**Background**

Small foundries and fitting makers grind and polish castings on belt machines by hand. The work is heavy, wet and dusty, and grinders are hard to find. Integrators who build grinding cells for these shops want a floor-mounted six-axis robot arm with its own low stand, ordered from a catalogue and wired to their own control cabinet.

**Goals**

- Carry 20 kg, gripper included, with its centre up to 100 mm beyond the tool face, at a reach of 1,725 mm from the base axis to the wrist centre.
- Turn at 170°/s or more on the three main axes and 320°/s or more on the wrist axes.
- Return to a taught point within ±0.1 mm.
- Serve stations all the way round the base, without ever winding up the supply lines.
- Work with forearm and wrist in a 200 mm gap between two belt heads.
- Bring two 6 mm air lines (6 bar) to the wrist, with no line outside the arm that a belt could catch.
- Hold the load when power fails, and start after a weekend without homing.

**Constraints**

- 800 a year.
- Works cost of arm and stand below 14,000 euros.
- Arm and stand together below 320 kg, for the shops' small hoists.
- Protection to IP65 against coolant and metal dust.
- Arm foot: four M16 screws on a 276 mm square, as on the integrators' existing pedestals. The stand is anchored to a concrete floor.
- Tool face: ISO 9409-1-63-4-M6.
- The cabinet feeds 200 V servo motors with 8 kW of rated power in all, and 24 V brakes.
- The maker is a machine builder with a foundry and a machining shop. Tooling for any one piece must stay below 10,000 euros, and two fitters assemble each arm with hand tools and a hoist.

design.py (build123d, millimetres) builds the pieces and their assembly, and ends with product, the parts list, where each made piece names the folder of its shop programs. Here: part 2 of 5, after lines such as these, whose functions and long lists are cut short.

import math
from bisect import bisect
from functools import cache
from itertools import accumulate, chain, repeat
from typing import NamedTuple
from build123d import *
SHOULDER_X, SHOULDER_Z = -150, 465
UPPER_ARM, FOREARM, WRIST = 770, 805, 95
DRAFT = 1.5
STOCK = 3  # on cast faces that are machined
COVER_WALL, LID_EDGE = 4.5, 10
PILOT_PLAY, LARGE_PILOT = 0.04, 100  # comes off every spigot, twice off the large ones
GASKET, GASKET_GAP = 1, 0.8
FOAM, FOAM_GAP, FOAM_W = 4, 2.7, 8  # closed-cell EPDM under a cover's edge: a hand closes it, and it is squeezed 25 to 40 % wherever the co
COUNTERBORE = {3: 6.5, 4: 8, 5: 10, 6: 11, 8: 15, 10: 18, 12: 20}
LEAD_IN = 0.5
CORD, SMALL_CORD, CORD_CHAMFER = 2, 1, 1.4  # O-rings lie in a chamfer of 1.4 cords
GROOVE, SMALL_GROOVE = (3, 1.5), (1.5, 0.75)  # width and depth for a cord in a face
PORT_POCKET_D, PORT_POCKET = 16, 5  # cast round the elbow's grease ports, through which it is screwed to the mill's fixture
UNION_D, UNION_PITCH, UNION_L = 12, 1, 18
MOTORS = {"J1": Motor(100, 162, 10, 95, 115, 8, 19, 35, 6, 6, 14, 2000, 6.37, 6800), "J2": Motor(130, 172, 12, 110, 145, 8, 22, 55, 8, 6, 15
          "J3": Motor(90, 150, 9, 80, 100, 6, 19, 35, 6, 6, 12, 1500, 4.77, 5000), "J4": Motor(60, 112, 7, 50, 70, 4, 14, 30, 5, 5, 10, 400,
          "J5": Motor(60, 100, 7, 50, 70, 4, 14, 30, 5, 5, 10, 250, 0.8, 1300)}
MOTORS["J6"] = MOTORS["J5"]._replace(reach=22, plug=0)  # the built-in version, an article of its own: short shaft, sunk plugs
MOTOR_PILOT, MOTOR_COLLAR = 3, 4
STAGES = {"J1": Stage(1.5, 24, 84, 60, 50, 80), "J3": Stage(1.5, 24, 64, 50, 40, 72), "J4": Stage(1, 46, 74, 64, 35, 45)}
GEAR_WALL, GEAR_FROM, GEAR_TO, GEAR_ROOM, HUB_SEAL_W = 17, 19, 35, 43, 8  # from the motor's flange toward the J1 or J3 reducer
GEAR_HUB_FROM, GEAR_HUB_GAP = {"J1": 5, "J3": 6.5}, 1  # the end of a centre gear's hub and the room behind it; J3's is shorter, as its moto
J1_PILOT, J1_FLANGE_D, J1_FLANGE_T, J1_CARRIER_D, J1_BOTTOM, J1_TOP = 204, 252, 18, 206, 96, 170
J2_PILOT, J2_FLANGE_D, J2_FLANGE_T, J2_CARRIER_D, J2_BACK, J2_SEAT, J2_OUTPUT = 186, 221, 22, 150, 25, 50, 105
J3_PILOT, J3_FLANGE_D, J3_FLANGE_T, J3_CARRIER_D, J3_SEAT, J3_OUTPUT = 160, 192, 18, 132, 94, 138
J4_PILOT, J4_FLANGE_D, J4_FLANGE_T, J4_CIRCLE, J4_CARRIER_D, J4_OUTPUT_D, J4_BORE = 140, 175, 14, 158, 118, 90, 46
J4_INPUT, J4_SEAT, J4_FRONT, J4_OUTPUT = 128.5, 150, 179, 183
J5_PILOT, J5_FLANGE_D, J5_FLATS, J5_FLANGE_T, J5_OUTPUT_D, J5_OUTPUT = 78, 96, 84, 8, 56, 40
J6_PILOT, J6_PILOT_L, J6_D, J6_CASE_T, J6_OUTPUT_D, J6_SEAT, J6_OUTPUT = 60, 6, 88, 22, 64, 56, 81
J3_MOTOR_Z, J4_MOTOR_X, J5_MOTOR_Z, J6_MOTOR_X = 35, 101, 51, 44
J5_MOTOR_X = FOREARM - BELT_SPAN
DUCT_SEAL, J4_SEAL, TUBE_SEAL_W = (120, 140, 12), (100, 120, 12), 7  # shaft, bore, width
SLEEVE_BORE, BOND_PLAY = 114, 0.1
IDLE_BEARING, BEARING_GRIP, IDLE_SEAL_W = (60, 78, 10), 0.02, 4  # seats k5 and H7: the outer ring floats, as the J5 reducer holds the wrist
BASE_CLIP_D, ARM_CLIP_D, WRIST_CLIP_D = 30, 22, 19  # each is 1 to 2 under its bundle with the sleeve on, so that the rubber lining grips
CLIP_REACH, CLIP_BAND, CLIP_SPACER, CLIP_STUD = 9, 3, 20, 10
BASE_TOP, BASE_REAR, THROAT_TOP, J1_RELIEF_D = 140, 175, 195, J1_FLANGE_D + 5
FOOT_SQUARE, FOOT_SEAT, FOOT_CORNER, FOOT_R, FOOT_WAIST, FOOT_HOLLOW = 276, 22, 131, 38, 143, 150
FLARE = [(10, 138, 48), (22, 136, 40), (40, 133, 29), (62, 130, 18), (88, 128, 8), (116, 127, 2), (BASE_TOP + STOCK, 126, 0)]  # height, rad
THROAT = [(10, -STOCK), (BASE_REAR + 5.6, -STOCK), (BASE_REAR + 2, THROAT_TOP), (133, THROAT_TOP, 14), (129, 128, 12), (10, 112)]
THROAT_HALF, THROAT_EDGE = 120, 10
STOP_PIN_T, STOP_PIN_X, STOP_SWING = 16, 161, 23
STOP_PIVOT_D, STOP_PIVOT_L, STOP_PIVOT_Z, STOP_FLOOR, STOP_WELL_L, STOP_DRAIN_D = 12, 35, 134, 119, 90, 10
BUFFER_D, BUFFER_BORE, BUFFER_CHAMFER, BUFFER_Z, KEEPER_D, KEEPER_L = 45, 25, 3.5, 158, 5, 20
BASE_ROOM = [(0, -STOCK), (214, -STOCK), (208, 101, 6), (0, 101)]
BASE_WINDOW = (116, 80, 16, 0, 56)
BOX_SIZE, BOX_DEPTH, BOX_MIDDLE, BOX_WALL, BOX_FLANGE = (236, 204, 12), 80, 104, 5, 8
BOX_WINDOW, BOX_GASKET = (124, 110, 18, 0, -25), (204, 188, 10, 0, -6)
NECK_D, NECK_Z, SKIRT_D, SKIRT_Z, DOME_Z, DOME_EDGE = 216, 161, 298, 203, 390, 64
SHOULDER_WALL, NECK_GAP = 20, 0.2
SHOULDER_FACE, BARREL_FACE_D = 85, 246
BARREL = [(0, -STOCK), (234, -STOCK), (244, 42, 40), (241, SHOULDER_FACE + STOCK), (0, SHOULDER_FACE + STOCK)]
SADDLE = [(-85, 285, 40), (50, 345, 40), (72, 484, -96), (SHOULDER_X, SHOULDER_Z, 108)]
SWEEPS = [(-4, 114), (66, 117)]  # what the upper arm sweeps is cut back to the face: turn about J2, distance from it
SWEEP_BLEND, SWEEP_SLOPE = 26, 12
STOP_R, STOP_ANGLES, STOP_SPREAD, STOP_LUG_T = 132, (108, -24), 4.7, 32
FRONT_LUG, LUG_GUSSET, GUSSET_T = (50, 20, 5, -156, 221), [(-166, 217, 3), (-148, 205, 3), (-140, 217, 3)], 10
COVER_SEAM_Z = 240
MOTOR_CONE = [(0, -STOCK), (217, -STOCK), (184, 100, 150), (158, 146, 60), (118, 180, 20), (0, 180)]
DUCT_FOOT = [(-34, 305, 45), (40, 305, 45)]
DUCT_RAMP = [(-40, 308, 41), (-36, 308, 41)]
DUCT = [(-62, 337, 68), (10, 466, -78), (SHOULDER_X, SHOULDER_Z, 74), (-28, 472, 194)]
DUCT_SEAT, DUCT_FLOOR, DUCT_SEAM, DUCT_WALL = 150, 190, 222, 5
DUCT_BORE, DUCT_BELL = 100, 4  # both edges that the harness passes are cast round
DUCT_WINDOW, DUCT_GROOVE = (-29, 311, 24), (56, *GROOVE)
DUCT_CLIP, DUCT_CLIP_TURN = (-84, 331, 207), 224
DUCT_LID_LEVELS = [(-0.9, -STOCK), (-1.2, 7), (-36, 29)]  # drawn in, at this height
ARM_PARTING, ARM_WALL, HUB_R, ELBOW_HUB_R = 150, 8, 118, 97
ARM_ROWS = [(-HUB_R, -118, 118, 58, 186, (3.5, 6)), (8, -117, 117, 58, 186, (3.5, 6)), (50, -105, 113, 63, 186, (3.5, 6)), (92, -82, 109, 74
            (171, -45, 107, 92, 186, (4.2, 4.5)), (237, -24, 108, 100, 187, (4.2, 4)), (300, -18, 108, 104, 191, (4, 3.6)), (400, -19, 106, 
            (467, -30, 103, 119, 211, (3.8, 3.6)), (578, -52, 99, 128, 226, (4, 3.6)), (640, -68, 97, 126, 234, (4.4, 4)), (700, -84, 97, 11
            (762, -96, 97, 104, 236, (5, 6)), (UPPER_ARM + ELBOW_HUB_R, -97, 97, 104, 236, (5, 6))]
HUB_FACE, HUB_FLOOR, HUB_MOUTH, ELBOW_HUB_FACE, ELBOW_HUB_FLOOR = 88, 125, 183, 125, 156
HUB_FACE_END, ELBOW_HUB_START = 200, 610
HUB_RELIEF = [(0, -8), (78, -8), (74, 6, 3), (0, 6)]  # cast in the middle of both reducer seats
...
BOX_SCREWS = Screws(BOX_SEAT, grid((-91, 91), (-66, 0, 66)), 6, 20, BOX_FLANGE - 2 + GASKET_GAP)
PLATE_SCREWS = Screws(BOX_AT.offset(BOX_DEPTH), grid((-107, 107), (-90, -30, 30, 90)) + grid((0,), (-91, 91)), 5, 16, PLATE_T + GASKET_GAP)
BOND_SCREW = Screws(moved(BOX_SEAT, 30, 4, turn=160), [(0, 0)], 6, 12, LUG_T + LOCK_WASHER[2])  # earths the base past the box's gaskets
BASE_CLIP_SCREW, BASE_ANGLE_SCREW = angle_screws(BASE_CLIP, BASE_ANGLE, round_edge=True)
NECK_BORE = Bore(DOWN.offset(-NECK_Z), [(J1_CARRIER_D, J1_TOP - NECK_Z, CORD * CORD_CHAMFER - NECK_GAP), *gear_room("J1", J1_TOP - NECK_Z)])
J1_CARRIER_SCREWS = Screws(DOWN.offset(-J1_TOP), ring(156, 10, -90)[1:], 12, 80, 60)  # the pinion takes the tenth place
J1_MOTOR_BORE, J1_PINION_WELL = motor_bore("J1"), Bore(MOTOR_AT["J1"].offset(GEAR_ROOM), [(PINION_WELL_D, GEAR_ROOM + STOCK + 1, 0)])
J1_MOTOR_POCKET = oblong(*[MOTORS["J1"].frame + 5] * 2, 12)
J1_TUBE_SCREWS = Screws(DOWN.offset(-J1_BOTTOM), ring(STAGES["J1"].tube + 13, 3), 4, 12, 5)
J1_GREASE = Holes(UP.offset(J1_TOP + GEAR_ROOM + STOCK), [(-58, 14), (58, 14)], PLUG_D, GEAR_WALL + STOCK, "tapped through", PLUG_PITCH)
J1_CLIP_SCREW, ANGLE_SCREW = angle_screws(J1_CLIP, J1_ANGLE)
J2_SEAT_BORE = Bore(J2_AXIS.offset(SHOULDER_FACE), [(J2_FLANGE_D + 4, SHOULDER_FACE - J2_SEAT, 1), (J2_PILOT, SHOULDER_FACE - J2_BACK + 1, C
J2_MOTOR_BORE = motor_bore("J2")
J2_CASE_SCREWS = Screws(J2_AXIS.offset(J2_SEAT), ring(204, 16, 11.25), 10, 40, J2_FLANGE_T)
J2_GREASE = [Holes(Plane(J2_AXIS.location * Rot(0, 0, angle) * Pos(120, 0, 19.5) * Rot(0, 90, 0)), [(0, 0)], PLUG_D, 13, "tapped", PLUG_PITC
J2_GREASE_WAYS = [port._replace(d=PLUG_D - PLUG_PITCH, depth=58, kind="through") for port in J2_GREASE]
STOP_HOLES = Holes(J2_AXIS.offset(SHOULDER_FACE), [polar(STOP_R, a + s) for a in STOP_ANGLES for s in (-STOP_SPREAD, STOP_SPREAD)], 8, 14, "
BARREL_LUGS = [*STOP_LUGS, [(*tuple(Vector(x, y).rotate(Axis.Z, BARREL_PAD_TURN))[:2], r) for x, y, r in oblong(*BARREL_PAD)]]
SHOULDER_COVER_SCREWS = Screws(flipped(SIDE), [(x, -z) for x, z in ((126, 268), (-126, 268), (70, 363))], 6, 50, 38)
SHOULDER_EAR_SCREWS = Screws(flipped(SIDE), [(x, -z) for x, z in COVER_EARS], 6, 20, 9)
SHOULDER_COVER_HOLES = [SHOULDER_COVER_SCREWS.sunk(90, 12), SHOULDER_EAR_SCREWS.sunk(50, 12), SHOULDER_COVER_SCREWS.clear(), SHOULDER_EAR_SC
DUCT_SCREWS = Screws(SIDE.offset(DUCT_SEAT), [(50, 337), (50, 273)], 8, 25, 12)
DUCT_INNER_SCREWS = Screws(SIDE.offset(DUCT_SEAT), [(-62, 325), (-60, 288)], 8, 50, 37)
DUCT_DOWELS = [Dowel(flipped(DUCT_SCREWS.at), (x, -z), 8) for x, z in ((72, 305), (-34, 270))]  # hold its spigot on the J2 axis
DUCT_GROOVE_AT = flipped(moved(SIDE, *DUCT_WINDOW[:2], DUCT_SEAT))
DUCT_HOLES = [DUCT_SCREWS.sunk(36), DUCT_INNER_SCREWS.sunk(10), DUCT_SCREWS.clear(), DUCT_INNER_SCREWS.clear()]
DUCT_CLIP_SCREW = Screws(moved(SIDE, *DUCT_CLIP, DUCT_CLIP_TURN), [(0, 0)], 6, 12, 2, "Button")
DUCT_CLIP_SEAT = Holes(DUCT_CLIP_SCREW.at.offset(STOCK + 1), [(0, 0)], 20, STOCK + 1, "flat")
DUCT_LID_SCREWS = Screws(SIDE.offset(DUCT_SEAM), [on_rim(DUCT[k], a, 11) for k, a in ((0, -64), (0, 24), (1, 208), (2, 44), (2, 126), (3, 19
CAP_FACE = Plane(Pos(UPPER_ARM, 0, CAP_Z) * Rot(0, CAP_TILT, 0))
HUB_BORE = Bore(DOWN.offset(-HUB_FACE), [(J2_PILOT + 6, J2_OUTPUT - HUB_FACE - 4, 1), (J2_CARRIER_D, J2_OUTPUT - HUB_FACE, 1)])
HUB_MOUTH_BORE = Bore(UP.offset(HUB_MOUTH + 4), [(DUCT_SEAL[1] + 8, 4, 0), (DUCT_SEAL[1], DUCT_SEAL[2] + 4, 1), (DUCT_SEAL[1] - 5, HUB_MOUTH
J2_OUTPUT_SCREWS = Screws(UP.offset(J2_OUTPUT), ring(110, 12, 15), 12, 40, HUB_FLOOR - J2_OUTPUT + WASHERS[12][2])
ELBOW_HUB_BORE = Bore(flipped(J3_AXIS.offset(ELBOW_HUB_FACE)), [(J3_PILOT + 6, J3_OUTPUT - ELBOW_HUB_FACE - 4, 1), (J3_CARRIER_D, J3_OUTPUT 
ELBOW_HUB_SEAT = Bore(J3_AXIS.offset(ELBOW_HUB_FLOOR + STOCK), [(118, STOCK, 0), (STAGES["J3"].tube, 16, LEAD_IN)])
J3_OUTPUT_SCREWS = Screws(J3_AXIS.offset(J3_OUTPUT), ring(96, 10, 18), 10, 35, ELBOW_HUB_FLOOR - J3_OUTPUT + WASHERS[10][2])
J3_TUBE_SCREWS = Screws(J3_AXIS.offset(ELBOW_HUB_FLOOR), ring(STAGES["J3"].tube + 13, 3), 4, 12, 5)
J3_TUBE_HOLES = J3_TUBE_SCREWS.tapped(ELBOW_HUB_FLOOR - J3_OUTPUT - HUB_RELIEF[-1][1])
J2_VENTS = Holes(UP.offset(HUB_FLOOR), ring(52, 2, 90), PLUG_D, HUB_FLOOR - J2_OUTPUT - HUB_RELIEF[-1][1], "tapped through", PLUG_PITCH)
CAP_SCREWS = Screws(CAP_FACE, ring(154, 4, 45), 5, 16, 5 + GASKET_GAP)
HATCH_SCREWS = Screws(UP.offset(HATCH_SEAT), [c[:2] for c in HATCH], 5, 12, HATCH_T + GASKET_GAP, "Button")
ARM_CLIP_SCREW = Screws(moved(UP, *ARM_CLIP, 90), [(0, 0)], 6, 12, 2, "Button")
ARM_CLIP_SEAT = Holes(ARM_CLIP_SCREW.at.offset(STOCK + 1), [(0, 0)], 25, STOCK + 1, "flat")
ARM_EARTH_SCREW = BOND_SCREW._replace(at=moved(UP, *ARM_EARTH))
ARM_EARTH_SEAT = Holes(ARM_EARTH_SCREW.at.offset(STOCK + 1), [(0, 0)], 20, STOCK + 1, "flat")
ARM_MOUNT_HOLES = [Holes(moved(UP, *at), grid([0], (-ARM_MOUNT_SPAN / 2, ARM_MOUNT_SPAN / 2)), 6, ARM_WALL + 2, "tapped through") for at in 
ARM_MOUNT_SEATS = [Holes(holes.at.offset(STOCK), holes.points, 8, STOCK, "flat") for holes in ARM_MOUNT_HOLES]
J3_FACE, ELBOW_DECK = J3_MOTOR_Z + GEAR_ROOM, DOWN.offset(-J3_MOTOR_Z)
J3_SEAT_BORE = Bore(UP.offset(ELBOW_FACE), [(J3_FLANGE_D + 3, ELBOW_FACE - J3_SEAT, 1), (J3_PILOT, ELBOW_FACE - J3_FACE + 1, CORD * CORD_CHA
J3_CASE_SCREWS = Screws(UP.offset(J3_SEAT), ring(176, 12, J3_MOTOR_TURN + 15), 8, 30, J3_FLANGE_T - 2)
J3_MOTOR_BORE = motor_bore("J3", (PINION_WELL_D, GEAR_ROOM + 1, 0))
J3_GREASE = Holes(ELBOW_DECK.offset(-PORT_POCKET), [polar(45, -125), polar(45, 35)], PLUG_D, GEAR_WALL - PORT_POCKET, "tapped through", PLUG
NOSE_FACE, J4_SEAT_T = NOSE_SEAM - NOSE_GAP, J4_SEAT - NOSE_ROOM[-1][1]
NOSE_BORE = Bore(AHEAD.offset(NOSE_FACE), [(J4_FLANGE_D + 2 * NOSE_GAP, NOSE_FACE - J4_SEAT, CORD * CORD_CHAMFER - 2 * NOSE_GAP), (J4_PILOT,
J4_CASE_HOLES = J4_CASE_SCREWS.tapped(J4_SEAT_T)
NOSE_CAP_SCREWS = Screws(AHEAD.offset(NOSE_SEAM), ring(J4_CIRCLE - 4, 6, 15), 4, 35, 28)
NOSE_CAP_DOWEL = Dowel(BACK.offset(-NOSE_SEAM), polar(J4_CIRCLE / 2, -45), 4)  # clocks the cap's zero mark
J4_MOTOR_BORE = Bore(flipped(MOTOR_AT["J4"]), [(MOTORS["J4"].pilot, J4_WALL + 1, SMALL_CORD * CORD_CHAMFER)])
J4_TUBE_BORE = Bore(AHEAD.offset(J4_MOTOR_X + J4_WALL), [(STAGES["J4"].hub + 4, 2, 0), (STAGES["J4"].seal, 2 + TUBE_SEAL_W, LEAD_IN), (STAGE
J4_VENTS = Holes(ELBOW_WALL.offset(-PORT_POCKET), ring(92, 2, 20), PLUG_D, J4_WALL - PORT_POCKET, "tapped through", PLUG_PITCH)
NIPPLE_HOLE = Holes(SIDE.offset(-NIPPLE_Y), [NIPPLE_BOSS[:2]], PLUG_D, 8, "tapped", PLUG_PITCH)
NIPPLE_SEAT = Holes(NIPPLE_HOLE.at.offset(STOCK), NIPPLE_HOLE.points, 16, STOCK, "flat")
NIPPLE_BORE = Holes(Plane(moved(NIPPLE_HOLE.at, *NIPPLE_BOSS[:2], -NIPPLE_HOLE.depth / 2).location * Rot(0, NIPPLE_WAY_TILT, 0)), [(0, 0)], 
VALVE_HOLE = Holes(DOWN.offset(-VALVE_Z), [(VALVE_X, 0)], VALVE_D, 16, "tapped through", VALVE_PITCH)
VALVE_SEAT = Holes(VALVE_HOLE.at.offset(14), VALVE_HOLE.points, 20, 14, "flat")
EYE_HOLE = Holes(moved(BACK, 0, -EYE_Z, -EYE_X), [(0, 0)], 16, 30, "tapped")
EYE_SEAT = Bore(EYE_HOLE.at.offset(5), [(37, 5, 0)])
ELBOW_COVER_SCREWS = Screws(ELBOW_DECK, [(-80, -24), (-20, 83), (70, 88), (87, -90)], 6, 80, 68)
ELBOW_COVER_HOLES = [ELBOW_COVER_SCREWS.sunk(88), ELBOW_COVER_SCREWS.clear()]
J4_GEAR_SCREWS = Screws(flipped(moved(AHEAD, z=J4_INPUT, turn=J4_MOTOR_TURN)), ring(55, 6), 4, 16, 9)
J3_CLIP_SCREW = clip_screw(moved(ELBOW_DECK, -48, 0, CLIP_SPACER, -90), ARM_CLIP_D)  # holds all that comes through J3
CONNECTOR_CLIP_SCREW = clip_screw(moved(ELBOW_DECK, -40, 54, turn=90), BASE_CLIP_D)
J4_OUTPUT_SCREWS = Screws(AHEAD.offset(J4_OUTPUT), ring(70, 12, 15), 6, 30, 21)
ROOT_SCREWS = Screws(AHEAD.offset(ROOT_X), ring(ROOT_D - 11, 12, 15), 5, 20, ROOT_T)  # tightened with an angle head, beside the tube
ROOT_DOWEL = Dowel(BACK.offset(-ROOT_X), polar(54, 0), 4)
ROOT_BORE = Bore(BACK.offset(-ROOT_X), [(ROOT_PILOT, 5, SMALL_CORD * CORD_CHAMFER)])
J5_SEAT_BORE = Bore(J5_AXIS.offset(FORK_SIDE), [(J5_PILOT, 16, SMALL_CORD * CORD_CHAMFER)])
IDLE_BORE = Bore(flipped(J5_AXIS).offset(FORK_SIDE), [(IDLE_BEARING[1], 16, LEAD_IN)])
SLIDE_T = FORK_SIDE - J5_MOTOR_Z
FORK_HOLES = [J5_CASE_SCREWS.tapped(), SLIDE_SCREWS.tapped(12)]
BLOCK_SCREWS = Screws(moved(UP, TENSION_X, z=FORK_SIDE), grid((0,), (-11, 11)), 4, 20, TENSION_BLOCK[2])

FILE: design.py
LUG_X = J5_MOTOR_X + SLIDE_PLATE[3] - SLIDE_PLATE[0] / 2
TENSION_SCREW = Screws(BACK.offset(-LUG_X), [(0, -TENSION_Z)], 4, 30, LUG_X - TENSION_X + TENSION_BLOCK[0] / 2)
FORK_COVER_SCREWS = [Screws(side.offset(FORK_SIDE), [(x, y) for x, y, _ in FORK_SCREWS], 4, 14, 7 + GASKET_GAP) for side in (UP, DOWN)]
AIR_OUTLET_HOLES = Holes(flipped(SIDE).offset(AIR_SEAT), AIR_OUTLETS, UNION_D, 10, "tapped through", UNION_PITCH)
AIR_OUTLET_SEATS = Holes(AIR_OUTLET_HOLES.at.offset(3), AIR_OUTLETS, 20, 3, "flat")

# ---- Wrist
J5_OUTPUT_BORE = Bore(UP.offset(WRIST_W / 2), [(J5_OUTPUT_D, WRIST_W / 2 - J5_OUTPUT, LEAD_IN)])
J5_OUTPUT_SCREWS = Screws(DOWN.offset(-J5_OUTPUT), ring(31, 8, 22.5), 5, 12, 4)
IDLE_RING_SEAT = Bore(DOWN.offset(WRIST_W / 2), [(IDLE_BEARING[0], WRIST_W / 2 - IDLE_RING_Z, LEAD_IN), (IDLE_RING_BORE + 2, 17, 0)])
IDLE_RING_SCREWS = Screws(DOWN.offset(IDLE_RING_Z), ring(50, 4, 45), 4, 30, IDLE_RING_L)
IDLE_RING_HOLES = IDLE_RING_SCREWS.tapped(10)
CARRIER_BORE = Bore(AHEAD.offset(WRIST_FRONT), [(CARRIER_PILOT, WRIST_FRONT - J6_MOTOR_X, SMALL_CORD * CORD_CHAMFER - CARRIER_GAP)])
J6_CASE_SCREWS = Screws(AHEAD.offset(J6_MOTOR_X), ring(76, 4, 14) + ring(76, 4, -14), 4, 35, J6_SEAT - J6_MOTOR_X + J6_CASE_T - 7)
J6_OUTPUT_SCREWS = Screws(AHEAD.offset(J6_OUTPUT), ring(51, 8, 22.5), 4, 16, 9)
TOOL_HOLES = Holes(AHEAD.offset(WRIST), ring(FLANGE_CIRCLE, 4, 45), 6, 9, "tapped")
TOOL_DOWEL = Holes(AHEAD.offset(WRIST), ring(FLANGE_CIRCLE, 1), 6, 8, "reamed")

WRIST_CLIP_SCREWS = {"elbow": clip_screw(moved(ELBOW_DECK, 24, 54, turn=78), WRIST_CLIP_D),
                     "forearm": clip_screw(moved(DOWN, 464, 0, CLIP_SPACER - FORK_DECK, 90), WRIST_CLIP_D)}  # at both ends of the length that J4 twists
SPACER_HOLES = {body: Holes(screw.at.offset(-CLIP_SPACER), screw.points, screw.size, CLIP_STUD + 2, "tapped") for body, screw in (("elbow", J3_CLIP_SCREW), ("forearm", WRIST_CLIP_SCREWS["forearm"]))}
MOTOR_SCREWS = {joint: motor_screws(joint, length) for joint, length in (("J1", 20), ("J2", 25), ("J3", 20), ("J4", 14), ("J5", 12), ("J6", 12))}
J1_MOTOR_HOLES, J4_MOTOR_HOLES = MOTOR_SCREWS["J1"].tapped()._replace(depth=12), MOTOR_SCREWS["J4"].tapped()  # both stop short of the grease
GEAR_SCREWS = {joint: gear_screws(joint) for joint in ("J1", "J3")}
DOWELS = {"J1": Dowel(DOWN.offset(-J1_TOP), polar(84, 108), 8), "J2": Dowel(DOWN.offset(-J2_OUTPUT), polar(62, 0), 8), "J3": Dowel(flipped(J3_AXIS.offset(J3_OUTPUT)), polar(52, 0), 8),
          "J4": Dowel(BACK.offset(-J4_OUTPUT), polar(38, 0), 4), "J5": Dowel(UP.offset(J5_OUTPUT), polar(23, 90), 4), "J6": Dowel(BACK.offset(-J6_OUTPUT), polar(26, 90), 4)}
# No anvil reaches the back of a strain wave unit's carrier, so these pins are pressed into the loose piece, and their heads slip into the carrier
DOWEL_HOLDERS = {"J4": "J4 flange-1", "J5": "Wrist body-1", "J6": "Tool flange-1"}
# The two notches of an axis stand in line at its zero, which tells the encoder its turn after a repair
MARKS = {"J1": (mark(UP.offset(THROAT_TOP), -165, 202), mark(DOWN.offset(-SKIRT_Z), 146, -22)), "J2": (mark(J2_SEAT_BORE.at, 117, 200), mark(HUB_BORE.at, 110, -110)),
         "J3": (mark(ELBOW_HUB_BORE.at, 90, -60), mark(J3_SEAT_BORE.at, 101, 60)), "J4": (mark(AHEAD.offset(NOSE_END), 68, -90), mark(ROOT_SCREWS.at, 60, -90)),
         "J5": (mark(moved(AIR_OUTLET_HOLES.at, FOREARM), -49, 90), mark(J5_OUTPUT_BORE.at, 55, 90)), "J6": (mark(AHEAD.offset(J6_SEAT + J6_CASE_T), 42, 45), mark(BACK.offset(2 - J6_OUTPUT), 38, -45))}


# ======== Castings. A skin is the casting's outside with its stock; a room is what the core leaves. ========

FAR = (-1000, 1000)


@cache
def base_skin():
    waist = FOOT_WAIST + FOOT_HOLLOW
    foot = [c for k in range(4) for c in ((*polar(waist, 90 * k), -FOOT_HOLLOW), (*polar(FOOT_CORNER * math.sqrt(2), 90 * k + 45), FOOT_R))]
    lean = 210 * math.tan(math.radians(DRAFT))
    with BuildPart() as throat:
        extrude(SIDE * polygon(THROAT), THROAT_HALF + 5, both=True)
        extrude(AHEAD * polygon([(-THROAT_HALF, -5), (THROAT_HALF, -5), (THROAT_HALF - lean, 205), (lean - THROAT_HALF, 205)]), 300, both=True, mode=Mode.INTERSECT)
        fillet([e for e in throat.edges() if abs(e.center().Y) > 100 and e.center().Z > 110 and e.center().X < BASE_REAR], THROAT_EDGE)
    with BuildPart() as skin:
        for z, radius, lobe in FLARE:  # the drum swells into the four feet
            with BuildSketch(UP.offset(z)):
                with BuildLine():
                    Spline([polar(radius + lobe * math.sin(math.radians(2 * a)) ** 6, a) for a in range(0, 360, 9)], periodic=True)
                make_face()
        loft()
        add(pad(foot, UP, FOOT_SEAT + STOCK, 4, below=STOCK))
        add(throat.part)
    return skin.part


@cache
def base_room():
    with BuildPart() as room:
        revolve(half_section(BASE_ROOM))
        extrude(AHEAD.offset(60) * outline(oblong(*BASE_WINDOW)), BASE_REAR - 40, dir=(1, 0, 0))
    return room.part


def make_base():
    with BuildPart() as base:
        add(base_skin())
        add(base_room(), mode=Mode.SUBTRACT)
        split(bisect_by=UP)
        split(bisect_by=BOX_SEAT, keep=Keep.BOTTOM)
        add(rod(J1_RELIEF_D, UP, BASE_TOP, 210), mode=Mode.SUBTRACT)
        for slot, floor in ((STOP_SLOT, BUFFER_LEDGE), (STOP_WELL, STOP_FLOOR)):
            add(prism(outline(slot), UP, floor, THROAT_TOP + 1), mode=Mode.SUBTRACT)
        machine(FLOOR_RECESS, J1_SEAT_BORE, FOOT_SEATS, STOP_PIVOT_HOLE, STOP_DRAIN, KEEPER_HOLES, MARKS["J1"][0])
        machine(FOOT_BOLTS.clear(), TOOLING_HOLES, FLOOR_SCREWS.tapped(), J1_CASE_SCREWS.tapped(), BOX_SCREWS.tapped(), BOND_SCREW.tapped(), BASE_ANGLE_SCREW.tapped())
    return base.part


@cache
def box_casting():
    lean = BOX_DEPTH * math.tan(math.radians(DRAFT))
    with BuildPart() as room:
        add(pad(oblong(*BOX_SIZE), DOWN.offset(-BOX_DEPTH), BOX_DEPTH - BOX_FLANGE, 2.5, -BOX_WALL - lean, below=STOCK + 1))
        add(pillars(PLATE_SCREWS.points, 6.5, UP, BOX_DEPTH + STOCK + 2, 0), mode=Mode.SUBTRACT)
    with BuildPart() as box:
        add(pad(oblong(*BOX_SIZE), UP, BOX_DEPTH + STOCK, below=STOCK))
        add([room.part, pad(oblong(*BOX_WINDOW), UP, 20, draft=-2, below=STOCK + 1)], mode=Mode.SUBTRACT)
    return box.part


def make_connector_box():
    with BuildPart() as box:
        add(box_casting())
        add(block(FAR, FAR, (0, BOX_DEPTH)), mode=Mode.INTERSECT)
        machine(*seen_from(BOX_AT, BOX_SCREWS.clear(), BOX_SCREWS.sunk(3, 12), PLATE_SCREWS.tapped()))
    return box.part


def dome(wall=0):
    if wall:
        floor = J1_TOP + GEAR_ROOM + STOCK
        return turned([(0, floor), (SKIRT_D - 2 * wall, floor, 3), (SKIRT_D - 2 * wall, DOME_Z - wall, DOME_EDGE - wall), (0, DOME_Z - wall)], moved(UP, turn=70))
    return turned([(0, NECK_Z - STOCK), (NECK_D, NECK_Z - STOCK), (NECK_D, SKIRT_Z - 11, 5), (SKIRT_D - 32, SKIRT_Z - 8.5, 6), (SKIRT_D, SKIRT_Z, 3), (SKIRT_D, DOME_Z, DOME_EDGE), (0, DOME_Z + 4)], moved(UP, turn=70))


def arm_sweeps(wall=0):
    """The room that the upper arm needs at each end of its swing."""
    face, cuts = 1 - SHOULDER_FACE + wall, []
    for turn, distance in SWEEPS:
        z = SHOULDER_Z - distance - wall
        side = polygon([(face, 800), (face, z, SWEEP_BLEND + wall), (face - 120, z - 120 * math.tan(math.radians(SWEEP_SLOPE))), (face - 120, 800)])
        cuts.append(prism(side, AHEAD, -600, 400).rotate(Axis(J2_AXIS.origin, J2_AXIS.z_dir), turn))
    return cuts


def barrel_lugs():
    return [pad(lug, J2_AXIS.offset(SHOULDER_FACE), STOCK, below=STOP_LUG_T) for lug in BARREL_LUGS]


@cache
def shoulder_skin():
    front_lug = pad(oblong(*FRONT_LUG), SIDE, 16, 3, draft=3) + pad(LUG_GUSSET, SIDE, GUSSET_T / 2, 2, draft=3)
    with BuildPart() as skin:
        add(dome())
        add(pad(SADDLE, SIDE, SHOULDER_FACE + 2, 20, below=STOCK))
        for sweep_room in arm_sweeps():
            add(sweep_room, mode=Mode.SUBTRACT)
        add(turned(BARREL, moved(J2_AXIS, turn=-60)))
        add(barrel_lugs())
        add(pad(DUCT_FOOT, SIDE.offset(DUCT_SEAT), STOCK, below=80))
        add([front_lug, front_lug.mirror(SIDE)])
    return skin.part


@cache
def shoulder_room():
    with BuildPart() as room:
        add(dome(SHOULDER_WALL))
        add(pad(SADDLE, SIDE, SHOULDER_FACE - SHOULDER_WALL - 6, 10, -SHOULDER_WALL, below=STOCK + 1))
        for sweep_room in arm_sweeps(SHOULDER_WALL):
            add(sweep_room, mode=Mode.SUBTRACT)
        add(rod(238, J2_AXIS, -STOCK - 2, SHOULDER_FACE), mode=Mode.SUBTRACT)
        add(pillars(SHOULDER_COVER_SCREWS.points, 15, flipped(SIDE), STOCK + 2, -90), mode=Mode.SUBTRACT)
        add(block((-158, 158), (STOCK, 158), (COVER_SEAM_Z + STOCK, DOME_Z + 10)))  # the far side is open, under the cover
        add(prism(outline([DUCT_WINDOW]), SIDE, 60, DUCT_SEAT + STOCK + 1))
    return room.part


def make_shoulder():
    with BuildPart() as shoulder:
        add(shoulder_skin())
        add(shoulder_room(), mode=Mode.SUBTRACT)
        add([block(FAR, (0, 300), (COVER_SEAM_Z, 700)), block(FAR, (-300, -DUCT_SEAT), (250, 700)), block(FAR, FAR, (0, NECK_Z))], mode=Mode.SUBTRACT)
        add([rod(BARREL_FACE_D, J2_AXIS, SHOULDER_FACE, 120), *(prism(outline(lug, 1), J2_AXIS, SHOULDER_FACE, 120) for lug in BARREL_LUGS)], mode=Mode.SUBTRACT)
        add(prism(outline(J1_MOTOR_POCKET), J1_MOTOR_BORE.at, 0, 40), mode=Mode.SUBTRACT)
        machine(NECK_BORE, J2_SEAT_BORE)
        machine(J1_MOTOR_BORE, J1_PINION_WELL, J2_MOTOR_BORE, *J2_GREASE_WAYS, MARKS["J1"][1], MARKS["J2"][0])
        machine(J1_GREASE, *J2_GREASE, J1_MOTOR_HOLES, STOP_HOLES, DOWELS["J1"].reamed(), *(dowel.opposite().reamed() for dowel in DUCT_DOWELS),
                *(s.tapped() for s in (J1_CARRIER_SCREWS, J2_CASE_SCREWS, MOTOR_SCREWS["J2"], SHOULDER_COVER_SCREWS, SHOULDER_EAR_SCREWS, DUCT_SCREWS, DUCT_INNER_SCREWS, ANGLE_SCREW)))
    return shoulder.part


def shoulder_cover_body(wall=0):
    cone = [(max(d - 2.1 * wall, 0), z - wall * (z < 0 or d < 130), *r) for d, z, *r in MOTOR_CONE]
    with BuildPart() as body:
        add(Pos(0, GASKET_GAP) * dome(wall))
        add(pad(SADDLE, SIDE, 72 - wall, 30 - wall, -1.5 - wall, below=STOCK + wall).mirror(SIDE))
        add(turned(cone, moved(flipped(J2_AXIS), turn=60)))
    return body.part


@cache
def shoulder_cover_skin(spare=0):
    with BuildPart() as skin:
        add(shoulder_cover_body())
        add([pad([(*p, 9)], flipped(SIDE), SHOULDER_EAR_SCREWS.grip + 2, 2, below=STOCK) for p in SHOULDER_EAR_SCREWS.points])
        add([pad([(*p, 11 + spare)], flipped(SIDE), 80, 1.5) for p in SHOULDER_COVER_SCREWS.points[:2]])
        split(bisect_by=flipped(SIDE).offset(-STOCK))
        split(bisect_by=Plane(Pos(0, 0, COVER_SEAM_Z - 3) * Rot(1.2, 0, 0)))
    return skin.part


@cache
def shoulder_cover_room(spare=0):
    with BuildPart() as room:
        add(shoulder_cover_body(COVER_WALL))
        add(webbed(SHOULDER_COVER_SCREWS, (0, 180, -90), 9 + spare, 130) + pillars(SHOULDER_EAR_SCREWS.points, 10 + spare, flipped(SIDE), -10, 130), mode=Mode.SUBTRACT)
        add(block(FAR, (-STOCK - 1, 300), (COVER_SEAM_Z - 6, 700)), mode=Mode.INTERSECT)
    return room.part


@cache
def make_shoulder_cover():
    with BuildPart() as cover:
        add(shoulder_cover_skin())
        add(shoulder_cover_room(), mode=Mode.SUBTRACT)
        add(block(FAR, (GASKET_GAP, 300), (COVER_SEAM_Z + FOAM_GAP, 700)), mode=Mode.INTERSECT)
        machine(*SHOULDER_COVER_HOLES)
    return cover.part


DUCT_SPIGOT_END, DUCT_SPIGOT_ROOT = HUB_MOUTH - DUCT_SEAL[2] - 1, DUCT_FLOOR - 2


@cache
def duct_skin():
    with BuildPart() as skin:
        loft([SIDE.offset(z) * outline(circles, grow) for circles, grow, z in ((DUCT_FOOT, 0, DUCT_SEAT - STOCK), (DUCT_FOOT, -0.5, DUCT_SEAT + 18), (DUCT_RAMP, 0, DUCT_SEAM - 2))], ruled=True)
        add(pad(DUCT, SIDE.offset(DUCT_FLOOR), DUCT_SEAM + STOCK - DUCT_FLOOR))
        add(rod(SLEEVE_BORE + 2 * STOCK, J2_AXIS, DUCT_SPIGOT_END - STOCK, DUCT_FLOOR + 1))
    return skin.part


@cache
def duct_room(spare=0):
    end, floor, mouth = DUCT_SPIGOT_END + 0.3, DUCT_FLOOR + DUCT_WALL - 0.3, DUCT_BORE + 2 * DUCT_BELL + 1
    bell = [(0, end - STOCK - 1), (mouth, end - STOCK - 1), (mouth, end), (DUCT_BORE, end, DUCT_BELL), (DUCT_BORE, floor, DUCT_BELL), (mouth, floor), (mouth + 4, floor + 1), (0, floor + 1)]
    with BuildPart() as room:
        add(prism(outline(DUCT, -DUCT_WALL - 1), SIDE, DUCT_FLOOR + DUCT_WALL, DUCT_SEAM + STOCK + 1))
        fillet(room.faces().sort_by(Axis.Y)[-1].edges(), 3)
        add(pillars(DUCT_LID_SCREWS.points, 7 + spare, SIDE, DUCT_SEAM + STOCK + 2, DUCT_FLOOR) + pillars([DUCT_CLIP[:2]], 7 + spare, SIDE, DUCT_CLIP[2] + STOCK, DUCT_FLOOR), mode=Mode.SUBTRACT)
        add([prism(outline([DUCT_WINDOW]), SIDE, DUCT_SEAT - STOCK - 1, DUCT_FLOOR + 14), turned(bell, J2_AXIS)])
    return room.part

def make_cable_duct():
    d, end = SLEEVE_BORE - BOND_PLAY, DUCT_SPIGOT_END
    with BuildPart() as duct:
        add(duct_skin())
        add(duct_room(), mode=Mode.SUBTRACT)
        add(block(FAR, (-DUCT_SEAM, -DUCT_SEAT), FAR), mode=Mode.INTERSECT)
        add(turned([(0, end - 5), (d + 10, end - 5), (d + 10, DUCT_SPIGOT_ROOT), (d, DUCT_SPIGOT_ROOT), (d, end + 1), (d - 2, end), (0, end)], J2_AXIS), mode=Mode.SUBTRACT)  # the sleeve's seat
        add(face_groove(DUCT_GROOVE[0], DUCT_GROOVE_AT), mode=Mode.SUBTRACT)
        machine(*DUCT_HOLES, DUCT_CLIP_SEAT, DUCT_LID_SCREWS.tapped(), DUCT_CLIP_SCREW.tapped(), *(dowel.reamed() for dowel in DUCT_DOWELS))
    return duct.part


def lid_room(circles, levels, wall, screws, boss):
    """The inside of a shallow cast lid with a bevelled crown, its rim on z = 0."""
    (g0, z0), (g1, z1), (g2, z2) = levels
    with BuildPart() as room:
        add(terraced(circles, UP, [(g0 - wall, z0 - 1), (g1 - wall, z1 - 0.55 * wall), (g2 - 0.3 * wall, z2 - wall)], LID_EDGE - wall))
        add(pillars(screws.points, boss, UP, z0 - 2, z2), mode=Mode.SUBTRACT)
    return room.part


def lid_at(screws):
    return screws.at.offset(GASKET_GAP)


DUCT_LID_HOLES = seen_from(lid_at(DUCT_LID_SCREWS), DUCT_LID_SCREWS.sunk(14), DUCT_LID_SCREWS.clear())
CAP_HOLES = seen_from(lid_at(CAP_SCREWS), CAP_SCREWS.sunk(10), CAP_SCREWS.clear())
FORK_COVER_HOLES = seen_from(lid_at(FORK_COVER_SCREWS[0]), FORK_COVER_SCREWS[0].clear())
FORK_COVER_RELIEF = Bore(flipped(J5_AXIS), [(J5_FLATS + 2, J5_FLANGE_T, 0)])  # the bosses clear the J5 reducer's flats


def duct_lid_skin():
    return terraced(DUCT, UP, DUCT_LID_LEVELS, LID_EDGE)


def duct_lid_room():
    return lid_room(DUCT, DUCT_LID_LEVELS, COVER_WALL, DUCT_LID_SCREWS, 8.5)


def make_duct_lid():
    with BuildPart() as lid:
        add(duct_lid_skin())
        add(duct_lid_room(), mode=Mode.SUBTRACT)
        split(bisect_by=UP)
        machine(*DUCT_LID_HOLES)
    return lid.part


def arm_body(wall=0):
    return sculpted([(*row, ARM_PARTING) for row in ARM_ROWS], wall, HUB_R, ELBOW_HUB_R, 56)


def arm_faces(stock=0):
    """What lies beyond the two hub faces and the cap's face."""
    return [block((-200, HUB_FACE_END), FAR, (0, HUB_FACE - stock)), block((ELBOW_HUB_START, 900), FAR, (0, ELBOW_HUB_FACE - stock)), CAP_FACE * block((-150, 150), (-150, 150), (stock, 80))]


def hub_reliefs():
    return [turned(HUB_RELIEF, seat.at) for seat in (J2_OUTPUT_SCREWS, J3_OUTPUT_SCREWS)]


@cache
def arm_skin():
    with BuildPart() as skin:
        add(arm_body())
        add(arm_faces(STOCK) + hub_reliefs(), mode=Mode.SUBTRACT)
    return skin.part


@cache
def arm_room():
    with BuildPart() as room:
        add(arm_body(ARM_WALL))
        add([turned([(0, 40), (400, 40), (380, 96), (230, HUB_FLOOR + STOCK, 20), (0, HUB_FLOOR + STOCK)]),  # floors of the hubs
             turned([(0, 90), (300, 90), (290, 130), (190, ELBOW_HUB_FLOOR + STOCK, 20), (0, ELBOW_HUB_FLOOR + STOCK)], J3_AXIS),
             turned([(0, HUB_MOUTH - 16), (152, HUB_MOUTH - 16, 4), (176, HUB_MOUTH), (0, HUB_MOUTH)]),  # lands of the seal, the hatch and the cap
             prism(outline(HATCH, 4), UP, HATCH_SEAT - 16, 200), CAP_FACE * block((-96, 150), (-150, 150), (-18, 80))], mode=Mode.SUBTRACT)
        add(pillars([ARM_CLIP[:2]], 11, UP, ARM_CLIP[2] + STOCK, 80) + pillars([ARM_EARTH[:2]], 8, UP, ARM_EARTH[2] + STOCK, 80), mode=Mode.SUBTRACT)
        with BuildSketch(*(moved(AHEAD, y, z, x) for x, y, z in ARM_RIBS)):  # ring ribs
            Rectangle(200, 160)
            RectangleRounded(*ARM_RIB_WINDOW, mode=Mode.SUBTRACT)
        extrude(amount=0.4 * ARM_WALL, both=True, mode=Mode.SUBTRACT)
        add([prism(outline(HATCH_MOUTH), UP, HATCH_SEAT - 20, 200), rod(CAP_MOUTH, J3_AXIS, ELBOW_HUB_FLOOR + 10, 250)])
    return room.part


def make_upper_arm():
    with BuildPart() as arm:
        add(arm_body())
        add(arm_faces() + hub_reliefs(), mode=Mode.SUBTRACT)
        add(arm_room(), mode=Mode.SUBTRACT)
        add(prism(outline(HATCH, 1), UP, HATCH_SEAT, 200), mode=Mode.SUBTRACT)
        machine(HUB_BORE, HUB_MOUTH_BORE, ELBOW_HUB_BORE, ARM_CLIP_SEAT, ARM_EARTH_SEAT, *ARM_MOUNT_SEATS, MARKS["J2"][1], MARKS["J3"][0])
        machine(ELBOW_HUB_SEAT, *ARM_MOUNT_HOLES)
        machine(J2_OUTPUT_SCREWS.clear(), J3_OUTPUT_SCREWS.clear(), DOWELS["J2"].reamed(), DOWELS["J3"].reamed(), J2_VENTS, J3_TUBE_HOLES, *(s.tapped() for s in (CAP_SCREWS, HATCH_SCREWS, ARM_CLIP_SCREW, ARM_EARTH_SCREW)))
    return arm.part


@cache
def elbow_body(wall=0):
    return sculpted(ELBOW_ROWS, wall, ELBOW_R, count=28)


def elbow_barrel():
    return rod(ELBOW_BARREL_D, UP, J3_MOTOR_Z + 15, ELBOW_FACE + STOCK)


def nipple_boss():
    return pad([NIPPLE_BOSS], NIPPLE_HOLE.at, STOCK, 2, draft=5, below=32)


def port_pockets():
    return [pad([(*p, PORT_POCKET_D / 2)], ports.at, PORT_POCKET + STOCK + 1, draft=-5) for ports in (J3_GREASE, J4_VENTS) for p in ports.points]


def make_elbow():
    with BuildPart() as elbow:
        add(elbow_body())
        add([elbow_barrel(), nipple_boss()])
        add([block((-200, J4_MOTOR_X), FAR, (-200, J3_MOTOR_Z)), block(FAR, FAR, (ELBOW_FACE, 200)), block((NOSE_FACE, 300), FAR, (-110, 110))], mode=Mode.SUBTRACT)
        add([turned(NOSE_ROOM, AHEAD), *port_pockets()], mode=Mode.SUBTRACT)
        machine(J3_SEAT_BORE, NOSE_BORE, J4_MOTOR_BORE, J4_TUBE_BORE, EYE_SEAT, NIPPLE_SEAT, NIPPLE_BORE, VALVE_SEAT, MARKS["J3"][1])
        machine(J3_MOTOR_BORE, J3_GREASE, J4_VENTS, NIPPLE_HOLE, VALVE_HOLE, EYE_HOLE, J4_MOTOR_HOLES, J4_CASE_HOLES, SPACER_HOLES["elbow"],
                *(s.tapped() for s in (J3_CASE_SCREWS, MOTOR_SCREWS["J3"], ELBOW_COVER_SCREWS, CONNECTOR_CLIP_SCREW, WRIST_CLIP_SCREWS["elbow"])))
    return elbow.part


@cache
def elbow_cover_room(spare=0):
    with BuildPart() as room:
        add(elbow_body(COVER_WALL))
        add(webbed(ELBOW_COVER_SCREWS, (197, 104, 90, -90), 7.5 + spare, 170), mode=Mode.SUBTRACT)
    return room.part


@cache
def make_elbow_cover():
    with BuildPart() as cover:
        add(elbow_body())
        add(block((-200, J4_MOTOR_X - FOAM_GAP), FAR, (-200, J3_MOTOR_Z - GASKET_GAP)), mode=Mode.INTERSECT)
        add(elbow_cover_room(), mode=Mode.SUBTRACT)
        machine(*ELBOW_COVER_HOLES)
    return cover.part


def fork_gap(stock=0):
    return oblong(300, FORK_GAP - 2 * stock, FORK_CORNER - stock, FOREARM - FORK_DEPTH + stock + 150)


@cache
def forearm_skin():
    with BuildPart() as skin:
        add(sculpted(FOREARM_ROWS, end=FORK_R, count=60))
        add(block(FAR, FAR, (-FORK_SIDE - STOCK, FORK_SIDE + STOCK)), mode=Mode.INTERSECT)
        add(turned([(0, ROOT_X - STOCK), (ROOT_D, ROOT_X - STOCK), (ROOT_D, ROOT_X + ROOT_T + 2), (TUBE_D - 6, ROOT_X + ROOT_T + 5), (0, ROOT_X + ROOT_T + 5)], AHEAD))
    return skin.part


@cache
def forearm_room():
    with BuildPart() as room:
        add(pad(oblong(*FORK_POCKET), UP.offset(-FORK_SIDE - STOCK - 1), FORK_SIDE + STOCK + 1 + FORK_DECK, 6, draft=0.5))
        add([rod(14, moved(UP, *p), -70, 70) for p in FORK_COVER_SCREWS[0].points], mode=Mode.SUBTRACT)
        add(turned([(0, ROOT_X - STOCK - 1), (TUBE_BORE, ROOT_X - STOCK - 1), (TUBE_BORE, 425, 20), (TUBE_BORE - 24, 470), (0, 470)], AHEAD))
        add(prism(outline(oblong(*MOTOR_WELL)), UP, 0, FORK_SIDE + STOCK + 1))
    return room.part


def make_forearm():
    back = ROOT_X + ROOT_T
    with BuildPart() as forearm:
        add(forearm_skin())
        add(forearm_room(), mode=Mode.SUBTRACT)
        split(bisect_by=AHEAD.offset(ROOT_X))
        add([screws.at * block((back + 20, 1000), FAR, (0, 20)) for screws in FORK_COVER_SCREWS], mode=Mode.SUBTRACT)
        extrude(SIDE * outline(fork_gap()), 70, both=True, mode=Mode.SUBTRACT)
        add(prism(outline(oblong(*PLATE_RECESS)), UP, J5_MOTOR_Z, 70), mode=Mode.SUBTRACT)
        add(turned([(ROOT_NECK_D, back), (ROOT_D + 4, back), (ROOT_D + 4, back + ROOT_GROOVE), (ROOT_NECK_D, back + ROOT_GROOVE)], AHEAD), mode=Mode.SUBTRACT)  # seat of the screw heads
        machine(ROOT_BORE, J5_SEAT_BORE, IDLE_BORE, AIR_OUTLET_SEATS, MARKS["J5"][0])
        machine(ROOT_SCREWS.clear(), ROOT_DOWEL.reamed(), AIR_OUTLET_HOLES, SPACER_HOLES["forearm"], *FORK_HOLES, *(s.tapped() for s in (BLOCK_SCREWS, *FORK_COVER_SCREWS)))
    return forearm.part


def fork_cover_room():
    return lid_room(FORK_COVER, FORK_COVER_LEVELS, FORK_COVER_WALL, FORK_COVER_SCREWS[0], 8)


def fork_cover_skin():
    crown = FORK_COVER_LEVELS[-1][1]
    with BuildPart() as cover:
        add(terraced(FORK_COVER, UP, FORK_COVER_LEVELS, LID_EDGE))
        add(pad([(FOREARM, 0, FORK_BUTTON / 2)], UP.offset(crown), 2, 1, draft=20, below=1))
    return cover.part


def make_fork_cover():
    screws = FORK_COVER_SCREWS[0]
    with BuildPart() as cover:
        add(fork_cover_skin())
        add(fork_cover_room(), mode=Mode.SUBTRACT)
        split(bisect_by=UP)
        with BuildSketch(UP.offset(screws.grip - GASKET_GAP)):  # notches for the screw heads
            with Locations([Pos(x, y) * Rot(0, 0, turn) * Pos(5, 0) for x, y, turn in FORK_SCREWS]):
                SlotCenterToCenter(10, COUNTERBORE[screws.size])
        extrude(amount=20, mode=Mode.SUBTRACT)
        machine(FORK_COVER_RELIEF, *FORK_COVER_HOLES)
    return cover.part


@cache
def wrist_skin():
    with BuildPart() as skin:
        add(pad(WRIST_OUTLINE, UP, WRIST_W / 2 + STOCK))
        mirror(about=UP)
    return skin.part


def wrist_well():
    d, x = WRIST_WELL
    return turned([(0, x), (d, x, 6), (d, WRIST_POCKET_X + 5), (0, WRIST_POCKET_X + 5)], AHEAD)


def make_wrist_body():
    with BuildPart() as wrist:
        add(wrist_skin())
        add(block((-100, WRIST_FRONT), FAR, (-WRIST_W / 2, WRIST_W / 2)), mode=Mode.INTERSECT)
        add([wrist_well(), prism(outline(oblong(*WRIST_POCKET)), AHEAD, WRIST_POCKET_X, 60)], mode=Mode.SUBTRACT)
        machine(J5_OUTPUT_BORE, IDLE_RING_SEAT, CARRIER_BORE, J5_OUTPUT_SCREWS.sunk(6), MARKS["J5"][1])
        machine(J5_OUTPUT_SCREWS.clear(), IDLE_RING_HOLES, J6_CASE_SCREWS.tapped(), DOWELS["J5"].reamed())
    return wrist.part


def make_elbow_cap():
    with BuildPart() as cap:
        revolve(half_section(CAP_SKIN))
        revolve(half_section(CAP_ROOM), mode=Mode.SUBTRACT)
        split(bisect_by=UP)
        machine(*CAP_HOLES)
    return cap.part


# ======== Turned pieces: the outside and the bore, each from its low end to its high end ========

def spigot(d):
    return d - PILOT_PLAY * (2 if d > LARGE_PILOT else 1)


def pinion_profile(joint):
    motor, stage = MOTORS[joint], STAGES[joint]
    tip, hub, end = stage.module * (stage.pinion + 2), motor.shaft + 11, motor.reach + 1
    teeth = GEAR_FROM - 1
    return ([(hub - 1, MOTOR_COLLAR), (hub, MOTOR_COLLAR + 0.5), (hub, teeth), (tip - 1, teeth), (tip, teeth + 0.5), (tip, end - 1), (tip - 2, end)],
            [(motor.shaft + 1, MOTOR_COLLAR), (motor.shaft, MOTOR_COLLAR + 0.5), (motor.shaft, end)])


def centre_gear_profile(joint):
    stage = STAGES[joint]
    tip, hub, bore, end = stage.module * (stage.gear + 2), stage.hub, stage.tube + 3, GEAR_HUB_FROM[joint]
    return ([(hub - 2, end), (hub, end + 2), (hub, GEAR_FROM, 0.8), (tip - 2, GEAR_FROM), (tip, GEAR_FROM + 1), (tip, GEAR_TO - 0.5), (tip - 1, GEAR_TO), (spigot(hub), GEAR_TO), (spigot(hub), GEAR_TO + 3.5), (hub - 1, GEAR_TO + 4)],
            [(bore + 1, end), (bore, end + 0.5), (bore, GEAR_TO + 4)])


def guard_tube_profile(joint, length):
    d = STAGES[joint].tube
    return [(d - 1.2, -length), (d - 0.2, 1 - length), (d - 0.2, 0), (d + 24, 0), (d + 24, 4.5), (d + 23, 5)], [(d - 3, -length), (d - 4, 0.5 - length), (d - 4, 3), (d, 5)]


J1_TUBE_PROFILE = guard_tube_profile("J1", J1_TOP + GEAR_ROOM + 5 - J1_BOTTOM)
J3_TUBE_PROFILE = guard_tube_profile("J3", ELBOW_HUB_FLOOR - J3_MOTOR_Z)
J4_TIP = STAGES["J4"].module * (STAGES["J4"].gear + 2)
J4_TUBE = STAGES["J4"].tube
J4_GEAR_PROFILE = [(J4_TIP - 1, -3), (J4_TIP, -2.5), (J4_TIP, 8), (J4_TIP - 2, 9)], [(STAGES["J4"].hub + 1, -3), (STAGES["J4"].hub, -2.5), (STAGES["J4"].hub, 0), (J4_TUBE + 3, 0), (J4_TUBE + 3, 9)]
J4_GEAR_HOLES = seen_from(J4_GEAR_SCREWS.at, J4_GEAR_SCREWS.clear())
J4_TUBE_PROFILE = ([(J4_TUBE - 1.6, J4_MOTOR_X - 3), (J4_TUBE - BOND_PLAY, J4_MOTOR_X - 1), (J4_TUBE - BOND_PLAY, ROOT_X - 0.5), (J4_TUBE - 1, ROOT_X)],
                   [(J4_TUBE - 3, J4_MOTOR_X - 3), (J4_TUBE - 4, J4_MOTOR_X - 2.5), (J4_TUBE - 4, ROOT_X - 0.5), (J4_TUBE - 3, ROOT_X)])
J4_FLANGE_PROFILE = ([(J4_SEAL[0] - 3, J4_OUTPUT - 3), (J4_SEAL[0], J4_OUTPUT), (J4_SEAL[0], NOSE_END + 1, 0.8), (ROOT_D - 1, NOSE_END + 1), (ROOT_D, NOSE_END + 1.5), (ROOT_D, ROOT_X - 0.5), (ROOT_D - 1, ROOT_X),
                      (spigot(ROOT_PILOT), ROOT_X), (spigot(ROOT_PILOT), ROOT_X + 3.5), (ROOT_PILOT - 1, ROOT_X + 4)],
                     [(J4_OUTPUT_D + 1, J4_OUTPUT - 3), (J4_OUTPUT_D, J4_OUTPUT - 2.5), (J4_OUTPUT_D, J4_OUTPUT), (J4_TUBE, J4_OUTPUT), (J4_TUBE, ROOT_X), (J4_TUBE + 8, ROOT_X + 4)])
NOSE_SEAL_FROM, NOSE_SEAL_TO = NOSE_END - NOSE_LIP - J4_SEAL[2] - 2, NOSE_END - NOSE_LIP
NOSE_CAP_PROFILE = ([(NOSE_CAP_D - 1, NOSE_SEAM), (NOSE_CAP_D, NOSE_SEAM + 0.5), (NOSE_CAP_D, NOSE_SEAM + 8), (NOSE_TIP_D, NOSE_END - NOSE_TIP_EDGE), (NOSE_TIP_D - 2 * NOSE_TIP_EDGE, NOSE_END)],
                    [(J4_PILOT + 2, NOSE_SEAM), (J4_PILOT, NOSE_SEAM + 1), (J4_PILOT, NOSE_SEAL_FROM), (J4_SEAL[1] + 2, NOSE_SEAL_FROM), (J4_SEAL[1], NOSE_SEAL_FROM + 1), (J4_SEAL[1], NOSE_SEAL_TO),
                     (J4_SEAL[0] + 4, NOSE_SEAL_TO), (J4_SEAL[0] + 4, NOSE_END - 0.5), (J4_SEAL[0] + 5, NOSE_END)])
BUFFER_PROFILE = ([(BUFFER_D - 2 * BUFFER_CHAMFER, 0), (BUFFER_D, BUFFER_CHAMFER), (BUFFER_D, STOP_PIN_T - BUFFER_CHAMFER), (BUFFER_D - 2 * BUFFER_CHAMFER, STOP_PIN_T)], [(BUFFER_BORE, 0), (BUFFER_BORE, STOP_PIN_T)])
SLEEVE_PROFILE = ([(DUCT_SEAL[0] - 2, DUCT_SPIGOT_END), (DUCT_SEAL[0], DUCT_SPIGOT_END + 2), (DUCT_SEAL[0], DUCT_SPIGOT_ROOT)],
                  [(SLEEVE_BORE, DUCT_SPIGOT_END), (SLEEVE_BORE, DUCT_SPIGOT_ROOT - 0.5), (SLEEVE_BORE + 1, DUCT_SPIGOT_ROOT)])
IDLE_SEAT_END = IDLE_COLLAR_Z - IDLE_RING_Z
IDLE_SEAT_START = IDLE_SEAT_END - IDLE_BEARING[2]
IDLE_RING_PROFILE = ([(IDLE_BEARING[0] - 1, 0), (spigot(IDLE_BEARING[0]), 0.5), (spigot(IDLE_BEARING[0]), IDLE_SEAT_START - 0.5), (IDLE_BEARING[0] + BEARING_GRIP, IDLE_SEAT_START + 0.5),
                      (IDLE_BEARING[0] + BEARING_GRIP, IDLE_SEAT_END), (IDLE_COLLAR_D, IDLE_SEAT_END), (IDLE_COLLAR_D, IDLE_RING_L)],
                     [(IDLE_RING_BORE + 1, 0), (IDLE_RING_BORE, 0.5), (IDLE_RING_BORE, IDLE_RING_L - 1), (IDLE_RING_BORE + 2, IDLE_RING_L)])
CARRIER_PROFILE = ([(CARRIER_PILOT - 1, J6_MOTOR_X), (spigot(CARRIER_PILOT), J6_MOTOR_X + 0.5), (spigot(CARRIER_PILOT), WRIST_FRONT + CARRIER_GAP), (J6_D, WRIST_FRONT + CARRIER_GAP),
                    (J6_D, J6_SEAT - 0.5), (J6_D - 1, J6_SEAT)],
                   [(MOTORS["J6"].pilot + 1, J6_MOTOR_X), (MOTORS["J6"].pilot, J6_MOTOR_X + 0.5), (MOTORS["J6"].pilot, J6_SEAT - J6_PILOT_L - 0.5), (J6_PILOT, J6_SEAT - J6_PILOT_L - 0.5),
                    (J6_PILOT, J6_SEAT - CORD_CHAMFER), (J6_PILOT + 2 * CORD_CHAMFER, J6_SEAT)])
FLANGE_PROFILE = ([(FLANGE_D - 1, J6_OUTPUT - 2), (FLANGE_D, J6_OUTPUT - 1.5), (FLANGE_D, WRIST - 1), (FLANGE_D - 2, WRIST)],
                  [(J6_OUTPUT_D + 1, J6_OUTPUT - 2), (J6_OUTPUT_D, J6_OUTPUT - 1.5), (J6_OUTPUT_D, J6_OUTPUT), (24, J6_OUTPUT), (24, WRIST - 6), (FLANGE_RECESS, WRIST - 6), (FLANGE_RECESS, WRIST - 0.5), (FLANGE_RECESS + 1, WRIST)])


def wall_section(profile):
    outside, bore = profile
    return half_section(outside + bore[::-1])


def key_top(motor):
    return motor.shaft / 2 + {5: 2, 6: 2.5, 8: 3}[motor.key]  # DIN 6885


def keyway_top(motor):
    return key_top(motor) + 0.3


def keyway(motor, start, end):
    return block((0, keyway_top(motor)), (-motor.key / 2, motor.key / 2), (start, end))


def make_pinion(joint="J1"):
    with BuildPart() as pinion:
        revolve(wall_section(pinion_profile(joint)))
        extrude(toothed(STAGES[joint].module, STAGES[joint].pinion), 50, both=True, mode=Mode.INTERSECT)
        add(keyway(MOTORS[joint], 0, 50), mode=Mode.SUBTRACT)
    return pinion.part


def make_j4_pinion():
    return make_pinion("J4")


def centre_gear_holes(joint):
    return seen_from(STAGE_AT[joint], GEAR_SCREWS[joint].sunk(6), GEAR_SCREWS[joint].clear())


def centre_gear(joint):
    with BuildPart() as gear:
        revolve(wall_section(centre_gear_profile(joint)))
        extrude(toothed(STAGES[joint].module, STAGES[joint].gear), 50, both=True, mode=Mode.INTERSECT)
        machine(*centre_gear_holes(joint))
    return gear.part


def make_j1_centre_gear():
    return centre_gear("J1")


def make_j3_centre_gear():
    return centre_gear("J3")


def make_j4_gear():
    with BuildPart() as gear:
        revolve(wall_section(J4_GEAR_PROFILE))
        extrude(toothed(STAGES["J4"].module, STAGES["J4"].gear), 50, both=True, mode=Mode.INTERSECT)
        machine(*J4_GEAR_HOLES)
    return gear.part

def guard_tube(profile, screws):
    with BuildPart() as tube:
        revolve(wall_section(profile))
        machine(*seen_from(screws.at, screws.clear()))
    return tube.part


def make_j1_guard_tube():
    return guard_tube(J1_TUBE_PROFILE, J1_TUBE_SCREWS)


def make_j3_guard_tube():
    return guard_tube(J3_TUBE_PROFILE, J3_TUBE_SCREWS)


def make_j4_guard_tube():
    with BuildPart() as tube:
        revolve(wall_section(J4_TUBE_PROFILE))
    return tube.part


def make_seal_sleeve():
    with BuildPart() as sleeve:
        revolve(wall_section(SLEEVE_PROFILE))
    return sleeve.part


NOSE_CAP_MARK, J4_FLANGE_MARK, FLANGE_MARK = seen_from(AHEAD, *MARKS["J4"], MARKS["J6"][1])
NOSE_CAP_HOLES = seen_from(AHEAD, NOSE_CAP_SCREWS.sunk(NOSE_END - NOSE_SEAM - NOSE_CAP_SCREWS.grip), NOSE_CAP_SCREWS.clear(), NOSE_CAP_DOWEL.reamed())
CARRIER_GROOVE_AT = DOWN.offset(-J6_MOTOR_X)
J4_FLANGE_HOLES = seen_from(AHEAD, J4_OUTPUT_SCREWS.sunk(ROOT_X + 4 - J4_OUTPUT - J4_OUTPUT_SCREWS.grip), J4_OUTPUT_SCREWS.clear(), ROOT_SCREWS.tapped(ROOT_X - NOSE_END - 1),
                            ROOT_DOWEL.opposite().reamed(), DOWELS["J4"].reamed())
CARRIER_HOLES = seen_from(AHEAD, J6_CASE_SCREWS._replace(grip=J6_SEAT - J6_MOTOR_X).clear(), MOTOR_SCREWS["J6"].tapped())
FLANGE_HOLES = seen_from(AHEAD, J6_OUTPUT_SCREWS.sunk(WRIST - J6_OUTPUT - J6_OUTPUT_SCREWS.grip), J6_OUTPUT_SCREWS.clear(), TOOL_HOLES, TOOL_DOWEL, DOWELS["J6"].reamed())


def make_nose_cap():
    with BuildPart() as cap:
        revolve(wall_section(NOSE_CAP_PROFILE))
        machine(*NOSE_CAP_HOLES, NOSE_CAP_MARK)
    return cap.part


def make_j4_flange():
    with BuildPart() as flange:
        revolve(wall_section(J4_FLANGE_PROFILE))
        machine(*J4_FLANGE_HOLES, J4_FLANGE_MARK)
    return flange.part


def make_idle_ring():
    with BuildPart() as idle:
        revolve(wall_section(IDLE_RING_PROFILE))
        machine(*seen_from(IDLE_RING_SCREWS.at, IDLE_RING_SCREWS.clear()))
    return idle.part


def make_j6_carrier():
    with BuildPart() as carrier:
        revolve(wall_section(CARRIER_PROFILE))
        add(face_groove(J6_GROOVE_D, CARRIER_GROOVE_AT, SMALL_GROOVE), mode=Mode.SUBTRACT)
        machine(*CARRIER_HOLES)
    return carrier.part


def make_tool_flange():
    with BuildPart() as flange:
        revolve(wall_section(FLANGE_PROFILE))
        machine(*FLANGE_HOLES, FLANGE_MARK)
    return flange.part


# ======== The J1 stop ========

def make_stop_pin():
    with BuildPart() as pin:
        with BuildSketch():
            add(outline(STOP_PIN_OUTLINE))
        extrude(amount=STOP_PIN_T)
        machine(STOP_PIN_HOLE)
    return pin.part


def make_stop_buffer():
    with BuildPart() as buffer:
        revolve(wall_section(BUFFER_PROFILE))
    return buffer.part


# ======== Milled pieces of the belt tensioner ========

SLIDE_PILOT = Bore(DOWN, [(MOTORS["J5"].pilot, SLIDE_T + 1, LEAD_IN)])
SLIDE_HOLES = seen_from(MOTOR_AT["J5"], MOTOR_SCREWS["J5"].tapped(SLIDE_T), TENSION_SCREW.tapped(SLIDE_LUG[0]))
